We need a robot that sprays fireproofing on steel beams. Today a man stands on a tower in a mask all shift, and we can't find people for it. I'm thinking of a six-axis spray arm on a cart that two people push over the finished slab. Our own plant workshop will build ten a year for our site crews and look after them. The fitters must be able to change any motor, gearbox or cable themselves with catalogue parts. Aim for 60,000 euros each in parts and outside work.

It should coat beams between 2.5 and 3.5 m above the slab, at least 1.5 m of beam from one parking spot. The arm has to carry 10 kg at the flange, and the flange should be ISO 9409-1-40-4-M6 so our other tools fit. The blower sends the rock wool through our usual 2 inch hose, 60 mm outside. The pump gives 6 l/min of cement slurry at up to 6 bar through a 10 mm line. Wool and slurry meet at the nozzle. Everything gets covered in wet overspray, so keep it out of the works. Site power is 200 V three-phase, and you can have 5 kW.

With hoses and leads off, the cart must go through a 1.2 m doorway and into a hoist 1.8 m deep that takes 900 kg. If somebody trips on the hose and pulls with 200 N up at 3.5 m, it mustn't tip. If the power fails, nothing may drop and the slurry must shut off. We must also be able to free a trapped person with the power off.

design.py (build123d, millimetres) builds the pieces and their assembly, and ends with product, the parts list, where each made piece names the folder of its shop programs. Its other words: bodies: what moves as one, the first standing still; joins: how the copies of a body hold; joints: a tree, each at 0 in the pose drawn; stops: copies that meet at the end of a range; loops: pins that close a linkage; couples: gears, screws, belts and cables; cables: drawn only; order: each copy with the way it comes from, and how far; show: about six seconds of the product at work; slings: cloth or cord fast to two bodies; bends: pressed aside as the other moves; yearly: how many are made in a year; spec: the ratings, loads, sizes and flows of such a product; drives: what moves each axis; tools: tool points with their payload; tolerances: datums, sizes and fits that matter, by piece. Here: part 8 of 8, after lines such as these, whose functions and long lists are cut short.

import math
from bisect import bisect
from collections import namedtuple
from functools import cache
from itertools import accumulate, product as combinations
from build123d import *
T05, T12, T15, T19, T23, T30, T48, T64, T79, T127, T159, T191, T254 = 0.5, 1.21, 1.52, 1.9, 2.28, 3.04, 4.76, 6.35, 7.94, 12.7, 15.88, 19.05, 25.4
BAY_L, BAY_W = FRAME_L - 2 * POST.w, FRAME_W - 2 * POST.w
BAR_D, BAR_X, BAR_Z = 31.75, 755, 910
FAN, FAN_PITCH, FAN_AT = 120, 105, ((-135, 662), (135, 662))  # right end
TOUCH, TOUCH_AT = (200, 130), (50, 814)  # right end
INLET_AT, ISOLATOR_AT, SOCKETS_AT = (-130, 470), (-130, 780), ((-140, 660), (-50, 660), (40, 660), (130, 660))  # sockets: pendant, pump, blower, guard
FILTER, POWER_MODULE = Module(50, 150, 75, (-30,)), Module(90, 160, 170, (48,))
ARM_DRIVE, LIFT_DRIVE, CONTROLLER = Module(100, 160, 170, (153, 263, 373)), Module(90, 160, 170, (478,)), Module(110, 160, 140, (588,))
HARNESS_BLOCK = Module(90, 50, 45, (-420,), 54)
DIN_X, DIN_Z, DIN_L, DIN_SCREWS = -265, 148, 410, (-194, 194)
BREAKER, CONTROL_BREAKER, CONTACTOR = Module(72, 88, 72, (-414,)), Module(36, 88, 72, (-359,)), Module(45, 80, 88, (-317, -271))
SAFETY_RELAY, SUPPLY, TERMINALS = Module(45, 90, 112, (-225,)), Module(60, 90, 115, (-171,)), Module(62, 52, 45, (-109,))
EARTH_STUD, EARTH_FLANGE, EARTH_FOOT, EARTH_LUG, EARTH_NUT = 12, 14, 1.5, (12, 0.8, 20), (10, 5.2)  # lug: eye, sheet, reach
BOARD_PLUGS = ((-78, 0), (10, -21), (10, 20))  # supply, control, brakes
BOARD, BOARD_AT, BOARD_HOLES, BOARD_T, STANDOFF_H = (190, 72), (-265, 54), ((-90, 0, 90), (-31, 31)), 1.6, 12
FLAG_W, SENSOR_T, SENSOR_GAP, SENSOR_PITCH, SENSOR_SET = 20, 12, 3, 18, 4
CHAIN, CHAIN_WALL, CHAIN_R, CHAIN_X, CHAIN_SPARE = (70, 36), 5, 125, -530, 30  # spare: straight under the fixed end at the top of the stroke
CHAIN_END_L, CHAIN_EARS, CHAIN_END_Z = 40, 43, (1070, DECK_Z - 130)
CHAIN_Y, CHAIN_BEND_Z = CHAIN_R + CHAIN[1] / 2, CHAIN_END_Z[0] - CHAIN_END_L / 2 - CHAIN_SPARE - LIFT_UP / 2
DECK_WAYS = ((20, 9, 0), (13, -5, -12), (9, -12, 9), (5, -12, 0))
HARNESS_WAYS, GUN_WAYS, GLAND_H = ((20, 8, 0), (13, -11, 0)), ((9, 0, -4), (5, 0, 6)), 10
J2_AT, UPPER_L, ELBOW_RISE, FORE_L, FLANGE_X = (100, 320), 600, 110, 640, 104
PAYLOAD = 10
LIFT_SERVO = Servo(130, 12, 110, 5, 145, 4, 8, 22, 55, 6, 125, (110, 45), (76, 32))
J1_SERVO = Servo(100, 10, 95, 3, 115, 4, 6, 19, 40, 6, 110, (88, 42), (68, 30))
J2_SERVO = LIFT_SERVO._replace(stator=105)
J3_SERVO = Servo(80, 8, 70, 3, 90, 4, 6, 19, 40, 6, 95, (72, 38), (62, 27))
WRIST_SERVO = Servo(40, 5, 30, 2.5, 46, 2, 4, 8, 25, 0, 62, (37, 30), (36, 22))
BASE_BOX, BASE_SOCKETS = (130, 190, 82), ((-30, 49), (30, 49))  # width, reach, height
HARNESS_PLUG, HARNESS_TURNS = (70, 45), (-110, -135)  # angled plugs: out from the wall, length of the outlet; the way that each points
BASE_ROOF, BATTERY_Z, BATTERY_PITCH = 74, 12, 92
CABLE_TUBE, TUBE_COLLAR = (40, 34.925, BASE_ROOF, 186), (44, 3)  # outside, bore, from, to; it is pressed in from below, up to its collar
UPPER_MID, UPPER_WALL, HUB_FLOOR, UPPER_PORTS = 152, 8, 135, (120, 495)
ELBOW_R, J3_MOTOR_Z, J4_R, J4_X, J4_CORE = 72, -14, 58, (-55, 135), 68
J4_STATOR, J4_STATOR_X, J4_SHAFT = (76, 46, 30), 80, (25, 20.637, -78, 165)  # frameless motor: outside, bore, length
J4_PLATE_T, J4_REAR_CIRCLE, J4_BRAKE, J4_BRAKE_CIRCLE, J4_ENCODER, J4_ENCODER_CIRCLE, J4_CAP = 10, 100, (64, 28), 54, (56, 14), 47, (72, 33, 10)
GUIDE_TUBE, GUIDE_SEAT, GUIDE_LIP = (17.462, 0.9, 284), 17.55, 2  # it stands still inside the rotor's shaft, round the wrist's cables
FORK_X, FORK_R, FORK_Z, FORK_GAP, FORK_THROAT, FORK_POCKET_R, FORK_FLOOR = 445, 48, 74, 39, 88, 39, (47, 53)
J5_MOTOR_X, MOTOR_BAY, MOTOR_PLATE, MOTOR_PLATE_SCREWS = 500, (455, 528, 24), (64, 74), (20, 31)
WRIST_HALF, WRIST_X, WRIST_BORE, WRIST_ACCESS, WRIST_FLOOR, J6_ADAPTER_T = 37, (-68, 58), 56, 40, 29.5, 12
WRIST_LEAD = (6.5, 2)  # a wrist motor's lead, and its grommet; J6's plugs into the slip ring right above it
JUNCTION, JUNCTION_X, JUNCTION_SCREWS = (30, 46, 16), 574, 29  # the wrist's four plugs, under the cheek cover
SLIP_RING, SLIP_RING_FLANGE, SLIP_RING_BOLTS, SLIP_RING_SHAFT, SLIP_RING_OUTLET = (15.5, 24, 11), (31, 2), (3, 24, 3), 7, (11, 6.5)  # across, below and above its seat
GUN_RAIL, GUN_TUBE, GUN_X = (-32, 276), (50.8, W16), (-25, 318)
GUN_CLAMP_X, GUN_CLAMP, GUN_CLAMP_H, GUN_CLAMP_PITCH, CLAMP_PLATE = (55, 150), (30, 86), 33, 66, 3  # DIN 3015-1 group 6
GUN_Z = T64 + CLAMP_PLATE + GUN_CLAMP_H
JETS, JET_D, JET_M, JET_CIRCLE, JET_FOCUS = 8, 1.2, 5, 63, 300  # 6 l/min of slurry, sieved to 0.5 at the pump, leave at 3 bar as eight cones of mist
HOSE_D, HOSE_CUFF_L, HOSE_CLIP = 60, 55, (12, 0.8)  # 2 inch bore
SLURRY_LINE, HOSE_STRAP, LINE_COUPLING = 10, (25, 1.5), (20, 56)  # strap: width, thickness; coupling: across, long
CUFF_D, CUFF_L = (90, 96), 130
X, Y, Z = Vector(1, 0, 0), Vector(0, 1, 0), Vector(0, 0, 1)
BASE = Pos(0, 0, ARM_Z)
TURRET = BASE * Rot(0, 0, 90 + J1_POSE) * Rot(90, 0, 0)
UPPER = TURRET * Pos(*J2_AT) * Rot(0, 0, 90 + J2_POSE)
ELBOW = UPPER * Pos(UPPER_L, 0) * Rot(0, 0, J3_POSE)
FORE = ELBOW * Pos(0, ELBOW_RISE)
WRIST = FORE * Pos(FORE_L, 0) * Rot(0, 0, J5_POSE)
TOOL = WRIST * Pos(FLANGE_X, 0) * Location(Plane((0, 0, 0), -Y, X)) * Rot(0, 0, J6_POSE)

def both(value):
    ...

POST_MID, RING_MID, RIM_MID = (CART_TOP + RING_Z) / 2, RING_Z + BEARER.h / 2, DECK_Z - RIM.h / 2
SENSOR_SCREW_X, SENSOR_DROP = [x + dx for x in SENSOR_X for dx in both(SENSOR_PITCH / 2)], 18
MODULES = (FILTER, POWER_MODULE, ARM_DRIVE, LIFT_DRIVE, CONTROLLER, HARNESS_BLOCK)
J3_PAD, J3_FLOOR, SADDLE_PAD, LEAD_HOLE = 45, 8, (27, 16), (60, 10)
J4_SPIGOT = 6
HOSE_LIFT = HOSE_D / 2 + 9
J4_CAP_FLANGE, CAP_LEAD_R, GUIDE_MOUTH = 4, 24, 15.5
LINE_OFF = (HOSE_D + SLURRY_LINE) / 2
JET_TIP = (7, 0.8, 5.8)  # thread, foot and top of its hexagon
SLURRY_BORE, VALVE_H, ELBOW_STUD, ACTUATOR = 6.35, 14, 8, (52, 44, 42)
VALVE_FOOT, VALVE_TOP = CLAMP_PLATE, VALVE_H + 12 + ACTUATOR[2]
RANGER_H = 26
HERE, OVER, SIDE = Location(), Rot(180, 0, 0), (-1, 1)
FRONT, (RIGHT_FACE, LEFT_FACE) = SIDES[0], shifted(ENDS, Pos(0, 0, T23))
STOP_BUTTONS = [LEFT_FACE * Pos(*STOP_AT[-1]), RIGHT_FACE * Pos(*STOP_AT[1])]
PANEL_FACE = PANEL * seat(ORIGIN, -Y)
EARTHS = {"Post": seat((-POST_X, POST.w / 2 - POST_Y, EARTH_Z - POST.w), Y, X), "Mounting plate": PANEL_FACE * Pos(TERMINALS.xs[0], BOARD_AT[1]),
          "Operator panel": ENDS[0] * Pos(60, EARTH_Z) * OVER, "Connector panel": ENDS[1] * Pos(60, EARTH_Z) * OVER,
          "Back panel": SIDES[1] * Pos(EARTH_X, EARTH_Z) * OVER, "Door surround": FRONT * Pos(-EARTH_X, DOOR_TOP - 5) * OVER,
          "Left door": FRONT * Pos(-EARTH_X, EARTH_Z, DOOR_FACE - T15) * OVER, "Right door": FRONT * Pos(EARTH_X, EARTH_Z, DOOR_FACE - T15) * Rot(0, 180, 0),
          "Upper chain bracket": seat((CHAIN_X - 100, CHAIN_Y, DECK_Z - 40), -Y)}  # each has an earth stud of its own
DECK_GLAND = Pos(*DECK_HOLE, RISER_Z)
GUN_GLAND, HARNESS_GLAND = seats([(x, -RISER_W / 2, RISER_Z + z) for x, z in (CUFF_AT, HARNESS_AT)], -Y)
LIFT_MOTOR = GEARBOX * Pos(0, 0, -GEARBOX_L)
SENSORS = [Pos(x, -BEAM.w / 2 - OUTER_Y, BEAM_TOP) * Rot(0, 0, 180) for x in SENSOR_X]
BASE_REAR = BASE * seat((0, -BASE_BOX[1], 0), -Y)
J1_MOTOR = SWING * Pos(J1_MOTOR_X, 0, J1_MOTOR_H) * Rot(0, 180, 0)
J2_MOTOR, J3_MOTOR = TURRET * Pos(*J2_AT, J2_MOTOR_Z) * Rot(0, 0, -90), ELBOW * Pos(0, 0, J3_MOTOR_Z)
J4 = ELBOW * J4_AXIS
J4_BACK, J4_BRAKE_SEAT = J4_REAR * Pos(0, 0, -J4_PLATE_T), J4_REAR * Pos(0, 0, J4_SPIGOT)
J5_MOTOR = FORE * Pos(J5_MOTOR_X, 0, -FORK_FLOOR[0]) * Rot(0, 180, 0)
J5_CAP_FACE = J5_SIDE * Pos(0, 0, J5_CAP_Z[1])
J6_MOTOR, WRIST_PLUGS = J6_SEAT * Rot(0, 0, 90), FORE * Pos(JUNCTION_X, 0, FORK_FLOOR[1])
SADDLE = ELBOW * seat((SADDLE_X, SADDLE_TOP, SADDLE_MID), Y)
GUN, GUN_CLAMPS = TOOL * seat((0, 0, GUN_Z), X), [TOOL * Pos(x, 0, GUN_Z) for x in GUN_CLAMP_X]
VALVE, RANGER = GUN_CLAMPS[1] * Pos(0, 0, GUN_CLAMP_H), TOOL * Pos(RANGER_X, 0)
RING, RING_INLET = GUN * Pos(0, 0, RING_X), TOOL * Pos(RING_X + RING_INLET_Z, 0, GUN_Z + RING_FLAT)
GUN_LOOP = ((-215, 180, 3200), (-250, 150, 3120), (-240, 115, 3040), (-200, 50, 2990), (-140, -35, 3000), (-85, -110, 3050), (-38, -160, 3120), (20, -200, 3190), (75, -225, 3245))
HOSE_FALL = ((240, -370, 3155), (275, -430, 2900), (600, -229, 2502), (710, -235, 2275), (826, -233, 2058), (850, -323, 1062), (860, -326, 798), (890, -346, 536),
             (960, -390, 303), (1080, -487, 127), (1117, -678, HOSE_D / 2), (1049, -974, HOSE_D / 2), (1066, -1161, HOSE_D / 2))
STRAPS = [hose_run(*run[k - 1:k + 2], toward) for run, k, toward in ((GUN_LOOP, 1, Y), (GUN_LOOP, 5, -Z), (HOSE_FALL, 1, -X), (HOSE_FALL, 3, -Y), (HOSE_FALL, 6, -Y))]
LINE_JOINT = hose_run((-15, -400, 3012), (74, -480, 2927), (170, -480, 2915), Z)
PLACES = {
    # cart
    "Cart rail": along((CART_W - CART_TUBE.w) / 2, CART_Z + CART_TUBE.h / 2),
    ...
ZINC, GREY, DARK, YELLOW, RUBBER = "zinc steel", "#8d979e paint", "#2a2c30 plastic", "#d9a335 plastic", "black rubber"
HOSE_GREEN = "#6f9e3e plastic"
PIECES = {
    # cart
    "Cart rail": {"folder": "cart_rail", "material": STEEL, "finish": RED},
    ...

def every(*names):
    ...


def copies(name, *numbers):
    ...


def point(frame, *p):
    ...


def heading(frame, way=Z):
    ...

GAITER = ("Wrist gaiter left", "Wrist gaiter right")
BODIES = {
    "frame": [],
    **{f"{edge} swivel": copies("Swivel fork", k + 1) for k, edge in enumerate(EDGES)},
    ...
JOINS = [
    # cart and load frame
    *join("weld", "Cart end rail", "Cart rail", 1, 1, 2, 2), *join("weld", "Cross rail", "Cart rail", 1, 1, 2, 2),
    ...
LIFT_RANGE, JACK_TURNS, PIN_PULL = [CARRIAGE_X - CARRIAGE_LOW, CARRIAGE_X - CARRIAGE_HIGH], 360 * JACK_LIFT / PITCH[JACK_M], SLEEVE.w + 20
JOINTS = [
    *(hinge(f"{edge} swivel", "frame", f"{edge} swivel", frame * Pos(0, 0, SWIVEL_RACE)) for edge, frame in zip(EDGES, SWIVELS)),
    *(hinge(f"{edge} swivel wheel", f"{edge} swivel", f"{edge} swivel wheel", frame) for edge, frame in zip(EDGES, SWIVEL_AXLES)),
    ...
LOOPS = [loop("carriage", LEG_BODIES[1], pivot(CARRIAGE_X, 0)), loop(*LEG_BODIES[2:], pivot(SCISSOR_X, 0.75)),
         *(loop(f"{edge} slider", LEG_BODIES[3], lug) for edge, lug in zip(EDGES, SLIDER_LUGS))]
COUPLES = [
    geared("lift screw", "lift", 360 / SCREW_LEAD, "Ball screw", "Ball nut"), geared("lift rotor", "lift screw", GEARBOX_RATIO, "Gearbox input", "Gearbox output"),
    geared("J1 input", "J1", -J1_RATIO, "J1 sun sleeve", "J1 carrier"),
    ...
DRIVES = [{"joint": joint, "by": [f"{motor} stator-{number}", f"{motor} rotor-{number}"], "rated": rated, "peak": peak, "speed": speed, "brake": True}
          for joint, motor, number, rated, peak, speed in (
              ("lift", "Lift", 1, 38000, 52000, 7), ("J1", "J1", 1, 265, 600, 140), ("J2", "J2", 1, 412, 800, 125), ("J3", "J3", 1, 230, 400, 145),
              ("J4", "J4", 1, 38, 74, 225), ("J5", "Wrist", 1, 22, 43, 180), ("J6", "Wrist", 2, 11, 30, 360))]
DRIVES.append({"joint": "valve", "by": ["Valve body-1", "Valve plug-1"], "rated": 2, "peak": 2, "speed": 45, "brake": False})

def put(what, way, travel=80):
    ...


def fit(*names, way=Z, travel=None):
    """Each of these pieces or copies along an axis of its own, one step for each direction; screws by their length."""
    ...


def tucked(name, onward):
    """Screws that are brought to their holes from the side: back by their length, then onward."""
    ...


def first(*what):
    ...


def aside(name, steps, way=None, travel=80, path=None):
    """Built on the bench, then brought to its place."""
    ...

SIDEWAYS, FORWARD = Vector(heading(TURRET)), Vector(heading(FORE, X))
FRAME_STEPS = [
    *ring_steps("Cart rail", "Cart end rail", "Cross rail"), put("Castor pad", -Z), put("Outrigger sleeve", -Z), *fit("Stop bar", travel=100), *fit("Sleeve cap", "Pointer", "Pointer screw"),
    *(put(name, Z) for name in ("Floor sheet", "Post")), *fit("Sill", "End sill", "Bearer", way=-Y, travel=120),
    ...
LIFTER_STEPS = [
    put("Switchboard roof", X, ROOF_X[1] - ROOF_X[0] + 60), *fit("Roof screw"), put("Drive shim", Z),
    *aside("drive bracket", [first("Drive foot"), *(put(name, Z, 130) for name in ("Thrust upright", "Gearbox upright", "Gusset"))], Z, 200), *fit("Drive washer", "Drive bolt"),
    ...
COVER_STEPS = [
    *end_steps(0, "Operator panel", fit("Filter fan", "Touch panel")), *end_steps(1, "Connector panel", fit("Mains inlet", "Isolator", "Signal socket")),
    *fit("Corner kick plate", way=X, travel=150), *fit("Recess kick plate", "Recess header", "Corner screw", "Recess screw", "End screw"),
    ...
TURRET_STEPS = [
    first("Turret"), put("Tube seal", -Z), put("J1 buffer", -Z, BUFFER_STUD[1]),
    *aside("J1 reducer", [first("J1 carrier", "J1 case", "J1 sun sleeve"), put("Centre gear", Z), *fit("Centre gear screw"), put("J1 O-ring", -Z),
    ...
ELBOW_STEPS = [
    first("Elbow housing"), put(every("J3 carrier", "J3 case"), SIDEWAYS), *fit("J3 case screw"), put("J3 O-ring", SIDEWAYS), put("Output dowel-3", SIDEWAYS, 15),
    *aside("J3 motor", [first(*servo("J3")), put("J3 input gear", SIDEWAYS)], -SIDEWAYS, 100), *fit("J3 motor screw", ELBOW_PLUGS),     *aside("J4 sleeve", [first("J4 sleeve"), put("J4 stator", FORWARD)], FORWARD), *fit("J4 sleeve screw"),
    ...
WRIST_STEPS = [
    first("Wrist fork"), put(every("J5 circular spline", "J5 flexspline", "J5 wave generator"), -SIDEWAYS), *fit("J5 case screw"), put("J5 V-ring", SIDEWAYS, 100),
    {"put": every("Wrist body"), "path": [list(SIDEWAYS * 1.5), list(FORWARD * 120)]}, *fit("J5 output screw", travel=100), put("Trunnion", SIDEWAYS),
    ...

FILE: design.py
ARM_STEPS = [
    *aside("arm", [first("Arm base"), put("Cable tube", -Z, 200), *fit("Battery case", copies("Base screw", 5, 6), "Harness socket", "Encoder socket"),
                   *fit(copies("Base screw", 1, 2, 3, 4), travel=110),
                   *aside("turret", TURRET_STEPS, Z, 120), *fit("J1 output screw"),
                   put("Upper arm", SIDEWAYS), *fit("J2 output screw"), put("Port liner", -SIDEWAYS, 12), *aside("elbow", ELBOW_STEPS, -SIDEWAYS),
                       *fit("J3 output screw", "Shoulder cover", "Elbow cover", "Hub cover screw"),
                   *aside("wrist", WRIST_STEPS, FORWARD), *fit("Fork screw")], Z, 100), *tucked("Foot bolt", lambda k, at: [X * math.copysign(200, at.X)]),
    *fit("Gun rail", "Tool screw"), *fit("Rangefinder", way=-Z), *fit("Rangefinder screw"), *fit(copies("Clamp plate", 1, 2)), put(copies("Tube clamp", 1, 3), heading(TOOL)),
    *aside("nozzle", [first("Wool tube"),
                      *aside("ring", [first("Spray ring"), put("Ring seal-1", heading(RING, -Z), 20), put("Ring seal-2", heading(RING), 20),
                                      *fit("Jet tip, thread seal", "Inlet washer", "Hose elbow", travel=15)], heading(RING), 50),
                      *fit("Ring screw"), *fit("Hose end", "Hose clip", way=-Z)], heading(TOOL)),
        put(copies("Tube clamp", 2, 4), heading(TOOL)),
    *fit(copies("Clamp plate", 3)), put(every("Valve body", "Valve plug"), heading(TOOL)), *fit("Clamp screw"),
    # the jacket is wrapped round the links and zipped
    *({"put": [copy], "in_place": "tied"} for copy in every(
        "Skirt back", "Skirt front", "Skirt yoke", "Skirt collar", "Shoulder hood left", "Shoulder hood right", "Shoulder hood side", "Hood yoke", "Hood valance",
        "Upper sleeve right", "Upper sleeve left", "Sleeve shoulder side", "Sleeve elbow side", "Elbow hood left", "Elbow hood right", "Elbow hood side", "Elbow cuff",
        "Forearm sleeve", "Forearm cuff", "Wrist boot", "Gaiter yoke", *GAITER)),
    *fit("Harness cuff", "Hose saddle", "Saddle screw, thread lock", "Hose clamp", "Hose clamp screw", "Line coupling"),
    *({"put": [copy], "in_place": "tied"} for copy in every("Hose strap")),
]


# ================================================================ hoses and cables
def cable(d, finish, *runs):
    """Runs of (body, frame, points); the cable heads from each point's neighbour behind to its neighbour ahead."""
    held = [(name, Vector(point(frame, *p))) for name, frame, *points in runs for p in points]
    ways = [ahead - behind for (_, behind), (_, ahead) in zip(held, held[2:])]
    ways = [held[1][1] - held[0][1], *ways, held[-1][1] - held[-2][1]]
    return {"d": d, "finish": finish, "through": [[name, list(at), list(way.normalized())] for (name, at), way in zip(held, ways)]}


def terminal(module, unit=0, pole=0, row=1):
    """A plug on a module's front, or a screw terminal above (1) or below (-1) a rail unit's nose."""
    w, h, d, xs, z = module
    if module in MODULES:
        return (xs[unit] + (pole - 0.5) * w / 2, z + row * h / 3, d)
    poles = max(int(w / 15), 1)
    return (xs[unit] + w * (pole + 0.5) / poles - w / 2, DIN_Z + row * 0.38 * h, 0.7 * d - 5)


def lead_out(end, depth):
    return [end, (*end[:2], depth - 30)]


def jumper(d, finish, start, end, depth=150):
    """Between two terminals of the switchboard, in a bow before it."""
    return cable(d, finish, ("frame", PANEL_FACE, *lead_out(start, depth), ((start[0] + end[0]) / 2, (start[1] + end[1]) / 2, depth), *lead_out(end, depth)[::-1]))


def field_cable(d, finish, start, depth, *runs):
    return cable(d, finish, ("frame", PANEL_FACE, *lead_out(start, depth)), *runs)


def plug(motor, sizes, pole, *beyond):
    """The way into a servo's power (-1) or encoder (1) plug."""
    half = sizes.size / 2
    return (motor, *((half + half / 3.5 + out, pole * half / 3, -0.6 * sizes.stator) for out in (*beyond, 0)))


def board_terminal(x, y):
    return (BOARD_AT[0] + x, BOARD_AT[1] + y, STANDOFF_H - T23 + BOARD_T + 5)


def backward(*runs):
    return [(name, frame, *points[::-1]) for name, frame, *points in runs[::-1]]


def round_the_roof(lane):
    """To the operator's panel: out under the front lift beam and up its face, so that drips fall off clear of the switchboard."""
    return ("frame", Pos(-7 * lane, 0), (625, -235, 435), (628, -300, 470), (632, -312, 560), (660, -300, 680), (664, -230, 780 - 8 * lane))


def through_chain(lane):
    """Down from the chain's fixed end, round its bend and up to the end on the platform."""
    x, (fixed, moving) = CHAIN_X + lane, CHAIN_END_Z
    bend = [(x, CHAIN_R * math.cos(t), CHAIN_BEND_Z + CHAIN_R * math.sin(t)) for t in map(math.radians, range(180, 361, 30))]
    return (("frame", HERE, (x, -CHAIN_R, fixed - CHAIN_END_L / 2), *bend, (x, CHAIN_R, CHAIN_BEND_Z + 60)),
            ("platform", HERE, (x, CHAIN_R, moving - 90), (x, CHAIN_R, moving - CHAIN_END_L / 2)))


def up_the_bellows(lane):
    """Up the left end, tied to the top rail, and through the energy chain in that lane."""
    x, y, tie, top = CHAIN_X + lane, CHAIN_LANES[0] - lane - CHAIN_R, 11 - BAY_L / 2, CHAIN_END_Z[0] + CHAIN_END_L / 2
    r = (x - tie) / 2
    bow = [(tie + r + r * math.cos(t), y + (-CHAIN_R - y) * (1 - t / math.pi), top + r * math.sin(t)) for t in map(math.radians, range(180, -1, -45))]
    return (("frame", HERE, (-590, y - 45, 440), (-622, y - 15, 560), (tie + 8, y, 900), (tie, y, RING_MID), *bow), *through_chain(lane),
            ("platform", HERE, (x, CHAIN_R, CHAIN_END_Z[1] + CHAIN_END_L / 2)))


def through_gland(gland, way):
    """Straight through its seal, from behind the sheet."""
    return ("platform", gland * Pos(*way[1:]), *((0, 0, z) for z in both(GLAND_H + 4)))


def through_deck(k):
    """Up through the deck's gland, and on along the riser."""
    return through_gland(DECK_GLAND, DECK_WAYS[k]), ("platform", DECK_GLAND * Pos(*DECK_WAYS[k][1:]), (22, -6, 78), (90, -22, 116))


def earth_lead(name, carrier, *runs):
    """From the earth terminals to that piece's stud."""
    return field_cable(4, EARTH, terminal(TERMINALS, 0, 2, 1), 180, *runs, (carrier, EARTHS[name], (50, 0, 30), (32, 0, 5), (EARTH_LUG[2], 0, EARTH_FOOT + 3)))

def arm_harness(k, finish, *drip_loop):
    """From the harness block through chain, deck and riser to the power (0) or encoder (1) plug of the arm's base; outside, it hangs below its gland."""
    way, (out, reach), start = HARNESS_WAYS[k], HARNESS_PLUG, terminal(HARNESS_BLOCK, 0, k, 1)
    outlet = BASE_REAR * Pos(*BASE_SOCKETS[k], out) * Rot(0, 0, HARNESS_TURNS[k])
    return field_cable(way[0], finish, start, 150, *up_the_bellows(CHAIN_LANES[k]), *through_deck(k),
                       ("platform", HARNESS_GLAND * Pos(*way[1:]), (-90, -8, -200), (-16, -2, -90)), through_gland(HARNESS_GLAND, way),
                       ("platform", HARNESS_GLAND, *drip_loop), ("platform", outlet, (reach + 20, 0, 0), (reach, 0, 0)))


def strapped(carrier, k):
    return (carrier, STRAPS[k], *((LINE_OFF, 0, z) for z in both(HOSE_STRAP[0] / 2)))


def gun_cable(k, start, end):
    """The rangefinder's (0) or the valve's (1): taped together, they hang behind the arm and enter the riser through the jacket's spout."""
    by, way = Pos(0, 0, 8 * k), GUN_WAYS[k]
    return cable(way[0], RUBBER, start, ("forearm", by, (-215, 340, 3010), (-150, 150, 2925), (-58, -18, 2895)), ("elbow", by, (60, -130, 2788), (300, -350, 2788)),
                 ("platform", Pos(0, 8 * k, 8 * k), (357, -364, 2443), (339, -373, 2294), (280, -385, 2150), (190, -392, 2085), (110, -375, 2092)),
                 ("platform", GUN_GLAND * Pos(*way[1:]), (0, -10, CUFF_L)),
                 *backward(*up_the_bellows(CHAIN_LANES[2 + k]), *through_deck(2 + k), ("platform", GUN_GLAND * Pos(*way[1:]), (-60, 0, -130)), through_gland(GUN_GLAND, way)), *end)


def lanes(sizes, radius):
    """Cables of these sizes side by side round a bore."""
    turns = [2 * math.pi * (reached - d / 2) / sum(sizes) for d, reached in zip(sizes, accumulate(sizes))]
    return [(radius * math.cos(t), radius * math.sin(t)) for t in turns]


def arm_cable(name, *runs):
    """From its socket in the base through the J1 tube; those of J3 to J6 go on through the upper arm."""
    names, sizes, encoder = list(ARM_CABLES), list(ARM_CABLES.values()), name.endswith("encoder")
    k = names.index(name)
    (x, z), (u, v) = BASE_SOCKETS[encoder], lanes(sizes, 11.8)[k]
    base = ("platform", BASE, (x + 0.6 * u, 22 - BASE_BOX[1], z + 0.6 * v), (x + 0.6 * u, -130, z - 8 + 0.6 * v), (x / 2 + u, -80, 26 + v), (u, v - 30, 30 - v / 2),
            *((u, v, z) for z in (BASE_ROOF - 8, BASE_ROOF + 10, CABLE_TUBE[3] - 20, CABLE_TUBE[3] - 5, CABLE_TUBE[3] + 10)))
    return cable(sizes[k], SIGNAL if encoder else POWER, base, *(through_upper_arm(*lanes(sizes[4:], 7.6)[k - 4]) if k >= 4 else ()), *runs)


def through_upper_arm(u, v):
    """A loop over the shoulder gives J2 its slack; at J3 the cables wrap the barrel from the middle of its range."""
    near, far = UPPER_PORTS
    return (("turret", TURRET * Pos(u, 0, v), (-12, 270, 20), (-8, 365, 12), (40, 415, 8), (115, 432, 6), (182, 400, 16), (182, 400, 54), (120, 426, 68), (62, 420, 84)),
            ("upper arm", UPPER * Pos(0, v), (near + u, 0, 105), (near + u, 0, 130), (near + 32, 0, UPPER_MID - u), (near + 80, 0, UPPER_MID - u), (far - 80, 0, UPPER_MID - u),
                (far - 32, 0, UPPER_MID - u), (far - u, 0, 130), (far - u, 0, 114)),
            ("elbow", ELBOW * Pos(0, 0, v), (52, -82 - u, 86), (0, -90 - u, 62), (-64 - u, -64 - u, 44), (-92 - u, 0, 14)))


def through_j4(z):
    """Through the guide tube; they twist along the forearm."""
    mouth = J4_X[0] - J4_PLATE_T - J4_CAP[1]
    return (("elbow", ELBOW, (-106, 42, z), (-128, 84, z), (-118, ELBOW_RISE - 3, z), (mouth, ELBOW_RISE, z), (mouth + 40, ELBOW_RISE, z),
        (mouth + GUIDE_TUBE[2] - 20, ELBOW_RISE, z), (mouth + GUIDE_TUBE[2] + 4, ELBOW_RISE, z)),
            ("forearm", FORE, (FORK_X - 40, 0, z), (FORK_X + 6, 0, z)))


def to_junction(side, z, socket):
    """Up the motor bay, and past the J5 motor to a plug of the junction block."""
    y, face, height = 15 * socket, JUNCTION_X - JUNCTION[0] / 2 - 12, FORK_FLOOR[1] + JUNCTION[2] / 2
    return ("forearm", FORE, (467, side * 13, 36), (474, side * 20, z - 2), (J5_MOTOR_X, side * 29, z), (face - 18, (side * 29 + 3 * y) / 4, height), (face, y, height))


def j5_lead():
    """It turns up the motor bay on a radius of three diameters, and passes the motor's encoder to the middle plug of the junction block."""
    r, outlet, plug_point = 3 * WRIST_LEAD[0], WRIST_SERVO.size / 2 + WRIST_LEAD[1], to_junction(1, 0, 0)[-1]
    bend = [(outlet + r * math.sin(t), 0, -WRIST_X[1] - r * (1 - math.cos(t))) for t in map(math.radians, range(0, 91, 10))]
    return (("forearm", J5_MOTOR, *bend), ("forearm", FORE, (459, 1, 44), (464, 7, 56), (475, 15, 66), (486, 20, 69), (505, 24, 69), (521, 18, 68), (534, 7, 65), plug_point))


LINE_GREY, LEAD_WHITE, POWER, SIGNAL, EARTH = "#a9adb2 plastic", "#d9d9d4 plastic", "#e0701c plastic", "#2f5fa8 plastic", "#8fb339 plastic"
GUN_TOP = GUN_Z + GUN_CLAMP_H + VALVE_H

CHAIN_LANES = (19, 1.5, -10.5, -18.5, -24)  # power, encoders, rangefinder, valve, earth
# Screened robot cable with thin ETFE cores. Power: 4 x 1.5 mm2 for J1 and J2, 0.75 for J3, 0.34 for J4, twice 4 x 0.25 for the wrist, each with its brake pair.
# Encoders: three pairs of 0.14 mm2 a motor. They fill 40% of the J1 tube, 35% of the upper arm's ports and 38% of the guide tube.
ARM_CABLES = {"J1 power": 10, "J1 encoder": 5, "J2 power": 10, "J2 encoder": 5, "J3 power": 8, "J3 encoder": 5, "J4 power": 6, "J4 encoder": 5,
              "wrist power": 7, "wrist encoder": 6.5}

# Supply rails
#   200 V three-phase 30 A: trailing cable, inlet, isolator, earth-leakage breaker, filter, two contactors in series, power module.
#   300 V DC 25 A: power module to the three two-axis drives (J1 + J4, J2 + J5, J3 + J6) and the lift drive.
#   24 V DC 10 A: supply behind a 6 A breaker of its own, through fused terminals to controller, safety relay, touch panel, fans, switches and rangefinder.
#   24 V DC 4 A, switched by the safety relay: brake board, one MOSFET channel for each of the seven brakes; a 24 V Zener clamp sets each within about 50 ms.
#   24 V DC 0.3 A, switched by the safety relay and by the controller: the slurry valve, which shuts without it.
# Motors, brakes, encoders
#   Lift: its own power cable (4 x 1.5 mm2 and a brake pair) and encoder cable from the lift drive.
#   J1 to J6: each drive has a motor and an encoder cable, and the brake board one cable, to the harness block. From there the orange harness (31 cores)
#   and the blue one (18 pairs) run through the energy chain to the base's two sockets. The drives limit J2, the largest motor, to 9 A, and to 18 A for 3 s.
#   In the arm each motor has a power cable from the one socket and an encoder cable from the other. J5 and J6 share a pair of them as far as the junction
#   block in the fork, where J5's flying lead and the slip ring of J6 plug in. The battery in the base keeps the encoders' counts.
# Sensors and stops
#   Limit switches, rangefinder, touch panel and the signal pins of the four sockets go to the controller.
#   The safety relay reads, each on two channels: both stop buttons, the pendant's stop button and enabling switch, and the guard (a barrier or scanner round
#   the arm's sweep). The operator works from the pendant, on 15 m of lead, outside the guard; like pump and blower it stands elsewhere and is left out.
#   At a stop the relay at once shuts the valve, opens the run contacts of pump and blower and has the drives brake under power.
#   After 0.5 s it drops the brakes' rail, the STO line, which runs from drive to drive with the fieldbus, and both contactors.
#   To free a person with the power off, a 24 V pack is plugged into the brake board; each of its buttons then lifts one brake while it is held, J2's and J3's in short pulses.
#   The lift's button must not be pressed while anybody is under the platform, which would drop: the hand crank that has to hold the screw first is still missing.
# Earth
#   From the inlet to the earth terminals, and from there a lead of its own to each stud; the arm's motors are earthed through the orange harness.
CABLES = [
    # wool hose, slurry line and the gun's cables
    cable(HOSE_D, HOSE_GREEN, ("gun", TOOL, (GUN_X[0], 0, GUN_Z), (GUN_X[0] - 25, 6, GUN_Z)), ("forearm", HERE, *GUN_LOOP[:5]), ("elbow", HERE, *GUN_LOOP[5:]),
          ("elbow", SADDLE, (14, 0, HOSE_LIFT), (-14, 0, HOSE_LIFT)), ("elbow", HERE, *HOSE_FALL[:2]), ("platform", HERE, *HOSE_FALL[2:5]), ("frame", HERE, *HOSE_FALL[5:])),
    cable(SLURRY_LINE, LINE_GREY, ("gun", PLACES["Hose elbow"][0], (-26, 0, 11), (-45, 0, 11)), ("gun", VALVE, (55, 0, VALVE_H), (40, 0, VALVE_H))),
    cable(SLURRY_LINE, LINE_GREY, ("gun", TOOL, (GUN_CLAMP_X[1] - 40, 0, GUN_TOP), (40, 0, GUN_TOP + 4), (-60, 45, GUN_TOP - 15)),
          strapped("forearm", 0), ("forearm", HERE, (-235, 100, 2985), (-190, 30, 2950), (-125, -55, 2970)), strapped("elbow", 1),
          ("elbow", HERE, (-25, -290, 3085), (-15, -400, 3005)), ("elbow", LINE_JOINT, *((0, 0, z) for z in (-50, *both(LINE_COUPLING[1] / 2), 50))),
          ("elbow", HERE, (190, -465, 2945)), strapped("elbow", 2), ("platform", HERE, (340, -310, 2700), (420, -285, 2480), (560, -290, 2385)),
          strapped("platform", 3), ("platform", HERE, (826, -268, 2058)),
          ("frame", HERE, (850, -358, 1062)), strapped("frame", 4),
          ("frame", HERE, (895, -382, 520), (965, -428, 280), (1075, -530, 60), (1080, -690, 6), (1010, -974, 6), (1028, -1161, 6))),
    gun_cable(0, ("gun", RANGER, (-30, 0, -RANGER_H / 2), (-60, 15, -40)),
              (("frame", HERE, (-440, -205, 470), (400, -205, 470)), ("frame", PANEL_FACE, *lead_out(terminal(CONTROLLER, 0, 0, 1), 230)[::-1]))),
    gun_cable(1, ("gun", VALVE, (0, ACTUATOR[1] / 2, VALVE_TOP - 16), (0, 45, VALVE_TOP - 20), (-8, 62, 0), (-15, 58, -90)),
              (("frame", HERE, (-400, -160, 440)), ("frame", PANEL_FACE, *lead_out(terminal(SAFETY_RELAY, 0, 2, 1), 170)[::-1]))),
    cable(CHAIN[1], DARK, *through_chain(0)),
    # trailing cables, and the spare lengths that hang on the push bar
    cable(17, RUBBER, ("frame", LEFT_FACE, (*INLET_AT, 95), (*INLET_AT, 110)),
        ("frame", HERE, (-850, 60, 400), (-835, -250, 310), (-850, -378, 126), (-845, -563, 9), (-901, -876, 9), (-845, -998, 9))),
    cable(10, LEAD_WHITE, ("frame", LEFT_FACE, (*SOCKETS_AT[2], 70), (*SOCKETS_AT[2], 84)),
        ("frame", HERE, (-812, -120, 570), (-830, -370, 347), (-870, -625, 172), (-915, -876, 6), (-860, -1010, 6))),
    cable(10, LEAD_WHITE, ("frame", LEFT_FACE, (*SOCKETS_AT[1], 70), (*SOCKETS_AT[1], 84)),
        ("frame", HERE, (-808, 60, 560), (-810, -3, 342), (-815, -169, 290), (-815, -310, 383), (-800, -200, 700), (-785, -110, 900), (-BAR_X, -100, 932),
          (-725, -100, 890), (-735, -170, 700), (-770, -110, 560), (-800, -40, 700), (-785, -70, 900), (-BAR_X, -75, 932), (-725, -75, 890), (-740, -130, 620))),
    cable(12, LINE_GREY, ("frame", LEFT_FACE, (*SOCKETS_AT[0], 70), (*SOCKETS_AT[0], 84)),
        ("frame", HERE, (-800, 110, 760), (-785, 60, 900), (-BAR_X, 55, 933), (-724, 55, 890), (-740, 10, 720), (-790, 20, 541), (-805, 95, 600),
          (-790, 80, 800), (-785, 30, 900), (-BAR_X, 28, 933), (-724, 28, 890), (-745, -10, 760))),
    # mains and DC link
    cable(12, RUBBER, ("frame", LEFT_FACE, (*INLET_AT, -22), (*INLET_AT, -50), (INLET_AT[0], 560, -95), (ISOLATOR_AT[0], 700, -100), (ISOLATOR_AT[0], ISOLATOR_AT[1] - 7, -65),
        (ISOLATOR_AT[0], ISOLATOR_AT[1] - 7, -45))),
    field_cable(12, RUBBER, terminal(BREAKER, 0, 0, 1), 130, ("frame", HERE, (-465, -125, 442), (-540, -165, 425), (-603, -95, 440), (-606, 0, 560), (-596, 100, 720)),
        ("frame", LEFT_FACE, (ISOLATOR_AT[0], ISOLATOR_AT[1] + 7, -85), (ISOLATOR_AT[0], ISOLATOR_AT[1] + 7, -45))),
    cable(4, EARTH, ("frame", LEFT_FACE, (INLET_AT[0] + 14, INLET_AT[1], -22), (INLET_AT[0] + 14, INLET_AT[1], -60)),
        ("frame", HERE, (-608, 95, 420), (-590, 0, 365), (-510, -135, 375), (-380, -135, 450)), ("frame", PANEL_FACE, *lead_out(terminal(TERMINALS, 0, 2, 1), 130)[::-1])),
    jumper(10, RUBBER, terminal(BREAKER, 0, 0, -1), terminal(FILTER, 0, 0, -1), 165), jumper(10, RUBBER, terminal(FILTER, 0, 0, 1), terminal(CONTACTOR, 0, 0, 1), 165),
    jumper(10, RUBBER, terminal(CONTACTOR, 0, 0, -1), terminal(CONTACTOR, 1, 1, -1), 130),
        jumper(10, RUBBER, terminal(CONTACTOR, 1, 0, 1), terminal(POWER_MODULE, 0, 0, 1), 215),
    *(jumper(9, POWER, terminal(*a, 1, 1), terminal(*b, 0, 1), 215) for a,
        b in zip(((POWER_MODULE, 0), (ARM_DRIVE, 0), (ARM_DRIVE, 1), (ARM_DRIVE, 2)), ((ARM_DRIVE, 0), (ARM_DRIVE, 1), (ARM_DRIVE, 2), (LIFT_DRIVE, 0)))),
    # earth
    earth_lead("Mounting plate", "frame"), earth_lead("Post", "frame", ("frame", HERE, (-380, -190, 350), (-540, -260, 385))),
    earth_lead("Connector panel", "frame", ("frame", HERE, (-560, -190, 420))),
        earth_lead("Back panel", "frame", ("frame", HERE, (-540, -150, 400), (-630, 0, 390), (-630, 280, 420))),
    earth_lead("Operator panel", "frame", ("frame", HERE, (-100, -250, 310), (100, -275, 300), (330, -275, 300), (540, -270, 300), (662, -120, 380), (668, 20, 400), (660, 120, 420))),
    earth_lead("Door surround", "frame", ("frame", HERE, (-440, -300, 450), (-480, -325, 700))),
    *(earth_lead(f"{door} door", f"{door.lower()} door", ("frame", HERE, (side * 300, -290, 290), (side * 590, -300, 335), (side * 600, -335, 420))) for door,
        side in zip(("Left", "Right"), SIDE)),
    earth_lead("Upper chain bracket", "platform", ("frame", HERE, (-400, -150, 420)), *up_the_bellows(CHAIN_LANES[4])),
    # 24 V, fieldbus and the stop circuit
    jumper(6, RUBBER, terminal(BREAKER, 0, 3, -1), terminal(CONTROL_BREAKER, 0, 1, -1), 120),
        jumper(6, RUBBER, terminal(CONTROL_BREAKER, 0, 0, 1), terminal(SUPPLY, 0, 0, 1), 175),
    jumper(4, SIGNAL, terminal(SAFETY_RELAY, 0, 0, -1), terminal(ARM_DRIVE, 0, 0, 0), 240),
        jumper(5, POWER, board_terminal(*BOARD_PLUGS[2]), terminal(LIFT_DRIVE, 0, 0, -1), 260),
    jumper(5, SIGNAL, terminal(SUPPLY, 0, 3, 1), terminal(TERMINALS, 0, 1, 1), 140),
    jumper(5, SIGNAL, terminal(TERMINALS, 0, 0, -1), terminal(SAFETY_RELAY, 0, 0, -1), 150),
        jumper(5, SIGNAL, terminal(TERMINALS, 0, 3, -1), terminal(CONTROLLER, 0, 0, -1), 280),
    *(jumper(4, SIGNAL, terminal(SAFETY_RELAY, 0, 0, 1), terminal(CONTACTOR, k, 2, 1), 150 + 10 * k) for k in range(2)),
    jumper(5, SIGNAL, terminal(SAFETY_RELAY, 0, 0, -1), board_terminal(*BOARD_PLUGS[0]), 145),
        jumper(6, SIGNAL, terminal(CONTROLLER, 0, 1, -1), board_terminal(*BOARD_PLUGS[1]), 290),
    *(jumper(6, SIGNAL, terminal(*a, 1, 0), terminal(*b, 0, 0), 210) for a,
        b in zip(((ARM_DRIVE, 0), (ARM_DRIVE, 1), (ARM_DRIVE, 2), (LIFT_DRIVE, 0)), ((ARM_DRIVE, 1), (ARM_DRIVE, 2), (LIFT_DRIVE, 0), (CONTROLLER, 0)))),
    jumper(8, POWER, board_terminal(*BOARD_PLUGS[2]), terminal(HARNESS_BLOCK, 0, 0, 0), 130),
    *(field_cable(d, finish, terminal(ARM_DRIVE, k, pole, -1), 225, ("frame", PANEL_FACE, (ARM_DRIVE.xs[k] - 100, 24 + 16 * pole, 250 + 13 * k),
                  (-390, 24 + 16 * pole, 210 + 13 * k), *lead_out(terminal(HARNESS_BLOCK, 0, pole, -1), 130)[::-1]))
      for k in range(3) for pole, (d, finish) in enumerate(((12, POWER), (7, SIGNAL)))),
    jumper(4, SIGNAL, terminal(SAFETY_RELAY, 0, 2, -1), terminal(CONTROLLER, 0, 1, 0), 300),
    field_cable(6, SIGNAL, terminal(SAFETY_RELAY, 0, 0, 1), 170, ("frame", HERE, (-470, -175, 490), (-590, -180, 560), (-600, -70, 700)),
        ("frame", STOP_BUTTONS[0], (0, 0, -75), (0, 0, -42))),
    field_cable(6, SIGNAL, terminal(SAFETY_RELAY, 0, 0, 1), 180, ("frame", HERE, (-150, -175, 478), (520, -185, 474)), round_the_roof(3),
        ("frame", STOP_BUTTONS[1], (0, 0, -75), (0, 0, -42))),
    *(field_cable(5, SIGNAL, terminal(CONTROLLER, 0, 1, 0), 190 + 10 * k, round_the_roof(k), ("frame", HERE, (622, x - 45, 772)),
        ("frame", RIGHT_FACE, (x, z + 54, -70), (x, z + 54, -32))) for k, (x, z) in enumerate(FAN_AT)),
    field_cable(6, SIGNAL, terminal(CONTROLLER, 0, 1, 1), 190, round_the_roof(2), ("frame", HERE, (615, -90, 785), (612, 15, 805)),
        ("frame", RIGHT_FACE, (*TOUCH_AT, -60), (*TOUCH_AT, -35))),
    *(field_cable(7, SIGNAL, terminal(CONTROLLER, 0, 0, 1), 200 + 10 * k,
        ("frame", HERE, *((along_x, -165 - 9 * k, 485) for along_x in (400, 0, -480)), (-590, -165 - 9 * k, 520), (-596, -x - 25, 620)),
        ("frame", LEFT_FACE, (x, z + 5, -70), (x, z + 5, -22))) for k, (x, z) in enumerate(SOCKETS_AT)),
    *(field_cable(6, YELLOW, terminal(SAFETY_RELAY, 0, 1, 1), 165 + 8 * k, ("frame", HERE, (-400, -160 - 8 * k, 472), (-500, -160 - 8 * k, 472), (-604, -160 - 8 * k, 505),
        (-606, -x - 25, 610)), ("frame", LEFT_FACE, (x, z - 5, -70), (x, z - 5, -22))) for k, (x, z) in enumerate(SOCKETS_AT)),
    # lifter
    *(field_cable(4, SIGNAL, terminal(CONTROLLER, 0, 0, 0), 240,
        ("frame", frame, (0, -30, -160), (0, 16, -115), (0, SENSOR_T / 2, -55), (0, SENSOR_T / 2, -SENSOR_DROP - 10))) for frame in SENSORS),
    *(field_cable(d, finish, terminal(LIFT_DRIVE, 0, k, -1), 230, ("frame", Pos(-16 * k, 0), (420, -185, 420), (370, -110, 470), (290, 0, 478), (200, 70, 478), (40, 190, 466),
        (-120, 285, 470), (-180, 315, 540), (-187, 290, 612), (-187, 220, 622)), ("frame", HERE, (-195, 165, 645 + 20 * k)),
        ("frame", *plug(LIFT_MOTOR, LIFT_SERVO, 2 * k - 1, 45)))
      for k, (d, finish) in enumerate(((12, POWER), (7, SIGNAL)))),
    # arm
    arm_harness(0, POWER, (16, -14, 52), (48, -38, 84), (92, -32, 86), (122, 12, 70)),
    arm_harness(1, SIGNAL, (-2, -18, 60), (40, -52, 102), (104, -46, 108), (146, 20, 90)),
    *(arm_cable(f"J1 {kind}", ("turret", TURRET, (-20, 225, -45 + 8 * pole), (-90, 245 - 8 * pole, -76), (-178, 256 - 4 * pole, -56)),
                ("turret", *plug(J1_MOTOR, J1_SERVO, pole, 26))) for kind, pole in zip(("power", "encoder"), SIDE)),
    *(arm_cable(f"J2 {kind}", ("turret", TURRET, (-2, 222 + 6 * pole, -35), (30 + 14 * pole, 204 - 4 * pole, -68)), ("turret", *plug(J2_MOTOR, J2_SERVO, pole, 24)))
      for kind, pole in zip(("power", "encoder"), SIDE)),
    *(arm_cable(f"J3 {kind}", ("elbow", ELBOW * Pos(0, 0, 4 * pole), (-86, -2, -26), (-52, -54, -58), (28, -66, -68), (76 + 6 * pole, -44, -72)),
                ("elbow", *plug(J3_MOTOR, J3_SERVO, pole, 22))) for kind, pole in zip(("power", "encoder"), SIDE)),
    arm_cable("J4 power", ("elbow", ELBOW, (-80, 42, -26), (-40, 75, -62), (10, 105, -72), (58, 165, -50), (LEAD_HOLE[0], 190, -12), (LEAD_HOLE[0], ELBOW_RISE + J4_R, 0),
                           (LEAD_HOLE[0], ELBOW_RISE + J4_CORE / 2 + 2, 0), (LEAD_HOLE[0] + 8, ELBOW_RISE + 28, 0), (J4_STATOR_X, ELBOW_RISE + 28, 0))),
    cable(3, POWER, ("elbow", J4, (29, 4, J4_STATOR_X), (27, 8, 40), (22, 8, 0), (22, 8, J4_X[0] + J4_SPIGOT + J4_BRAKE[1]))),  # its brake pair goes on inside
    arm_cable("J4 encoder", ("elbow", ELBOW, (-112, 50, -14), (-124, 86, -28)),
              ("elbow", J4_BACK, *((0, -CAP_LEAD_R, z) for z in (-48, -J4_CAP[1], J4_CAP[2] - J4_CAP[1], -J4_ENCODER[1])))),
    arm_cable("wrist power", *through_j4(-3.4), to_junction(-1, 62, -1)), arm_cable("wrist encoder", *through_j4(3.6), to_junction(1, 58, 1)),
    cable(WRIST_LEAD[0], RUBBER, *j5_lead()),
    cable(WRIST_LEAD[0], RUBBER, ("wrist", WRIST, *((0, 0, z) for z in (WRIST_SERVO.size / 2 + WRIST_LEAD[1], WRIST_FLOOR)))),
    cable(WRIST_LEAD[0], RUBBER, ("forearm", J5_CAP_FACE, *((-SLIP_RING_OUTLET[0] - out, 0, SLIP_RING_OUTLET[1]) for out in (0, 4))),
          ("forearm", WRIST_PLUGS, *((JUNCTION[0] / 2 + 12 + out, 0, JUNCTION[2] / 2 + 1.5) for out in (4, 0)))),
    cable(3, SIGNAL, ("platform", BASE_REAR, (0, BATTERY_Z, 0), (0, BATTERY_Z, -25), (16, 32, -52), (BASE_SOCKETS[1][0] + 6, BASE_SOCKETS[1][1] - 6, -40),
        (BASE_SOCKETS[1][0] + 6, BASE_SOCKETS[1][1] - 6, -22))),
]

product = {
    "name": "Robo-Spray fireproofing robot",
    "yearly": 10,
    "pieces": PIECES,
    "bodies": BODIES,
    "joins": JOINS,
    "joints": JOINTS,
    "loops": LOOPS,
    "couples": COUPLES,
    "drives": DRIVES,
    "stops": [{"joint": "lift", "at": LIFT_RANGE[0], "between": ["Rim rail-1", "Stop block-1"]},
        {"joint": "lift", "at": LIFT_RANGE[1], "between": ["Nut block-1", "Gusset-1"]}],
    "slings": [*([panel, "frame", "platform"] for panel in every("Bellows side", "Bellows end")), *([panel, "forearm", "wrist"] for panel in every(*GAITER))],
    # At the ends of their swings the upper arm brushes the hood's hem, and the fork folds the gaiter's yoke back
    "bends": [*([cloth, other] for cloth in every("Hood yoke", "Hood valance") for other in every("Upper arm", "Upper sleeve left", "Upper sleeve right", "Sleeve shoulder side")),
              *(["Gaiter yoke-1", other] for other in every("Wrist fork", "Cheek cover", "Belt cover", "Wrist junction", "Belt"))],
    "tools": [{"on": "Tool flange-1", "at": point(TOOL), "payload_kg": PAYLOAD}],
    "tolerances": {"together": [["Drive plate", "Drive foot"]]},
    "cables": CABLES,
    "order": [*FRAME_STEPS, *LIFTER_STEPS, *COVER_STEPS, *ARM_STEPS],
    "show": [
        {"move": {"J1": 38, "J2": -43, "J3": 27, "J5": 14, "J6": -38}, "seconds": 1},
        {"move": {"J1": -7, "J2": -5, "J3": 2, "J5": 4, "J6": 7}, "seconds": 1, "steady": True},
        {"move": {"J1": -78, "J2": -26, "J3": 13, "J5": 11, "J6": 78}, "seconds": 1, "steady": True},
        {"move": {"lift": -120, "J1": -55, "J2": -43, "J3": 25, "J4": 62, "J5": 25, "J6": 92}, "seconds": 1.5},
        {"move": {"J1": -1, "J2": -30, "J3": 20, "J4": 95, "J6": 81}, "seconds": 1, "steady": True},
        {"move": {"J1": 33, "J2": -59, "J3": 54, "J4": 118, "J6": 94}, "seconds": 1, "steady": True},
        {"move": {"lift": 0, "J1": 0, "J2": 0, "J3": 0, "J4": 0, "J5": 0, "J6": 0}, "seconds": 1.5},
    ],
    "spec": {"grams": 720000, "volts": 200, "watts": 5000,  # the mass is an estimate
             "flows": [{"of": "air", "bar": 0.3, "in": point(GUN, 0, 0, GUN_X[0] + 2), "out": point(GUN, 0, 0, GUN_X[1] - 2), "bore": 47},  # it carries the rock wool
                       # cement slurry, two parts of water to one
                       {"of": "water", "bar": 6, "in": point(VALVE, -38, 0, VALVE_H), "out": point(VALVE, 38, 0, VALVE_H), "open": {"valve": 0}, "shut": {"valve": 90},
                           "bore": 6},
                       {"of": "water", "bar": 6, "in": point(PLACES["Hose elbow"][0], -24, 0, 11), "out": point(PLACES["Jet tip, thread seal"][0], 0, 0, JET_TIP[2] - 0.7),
                           "bore": JET_D - 0.1}]},
}
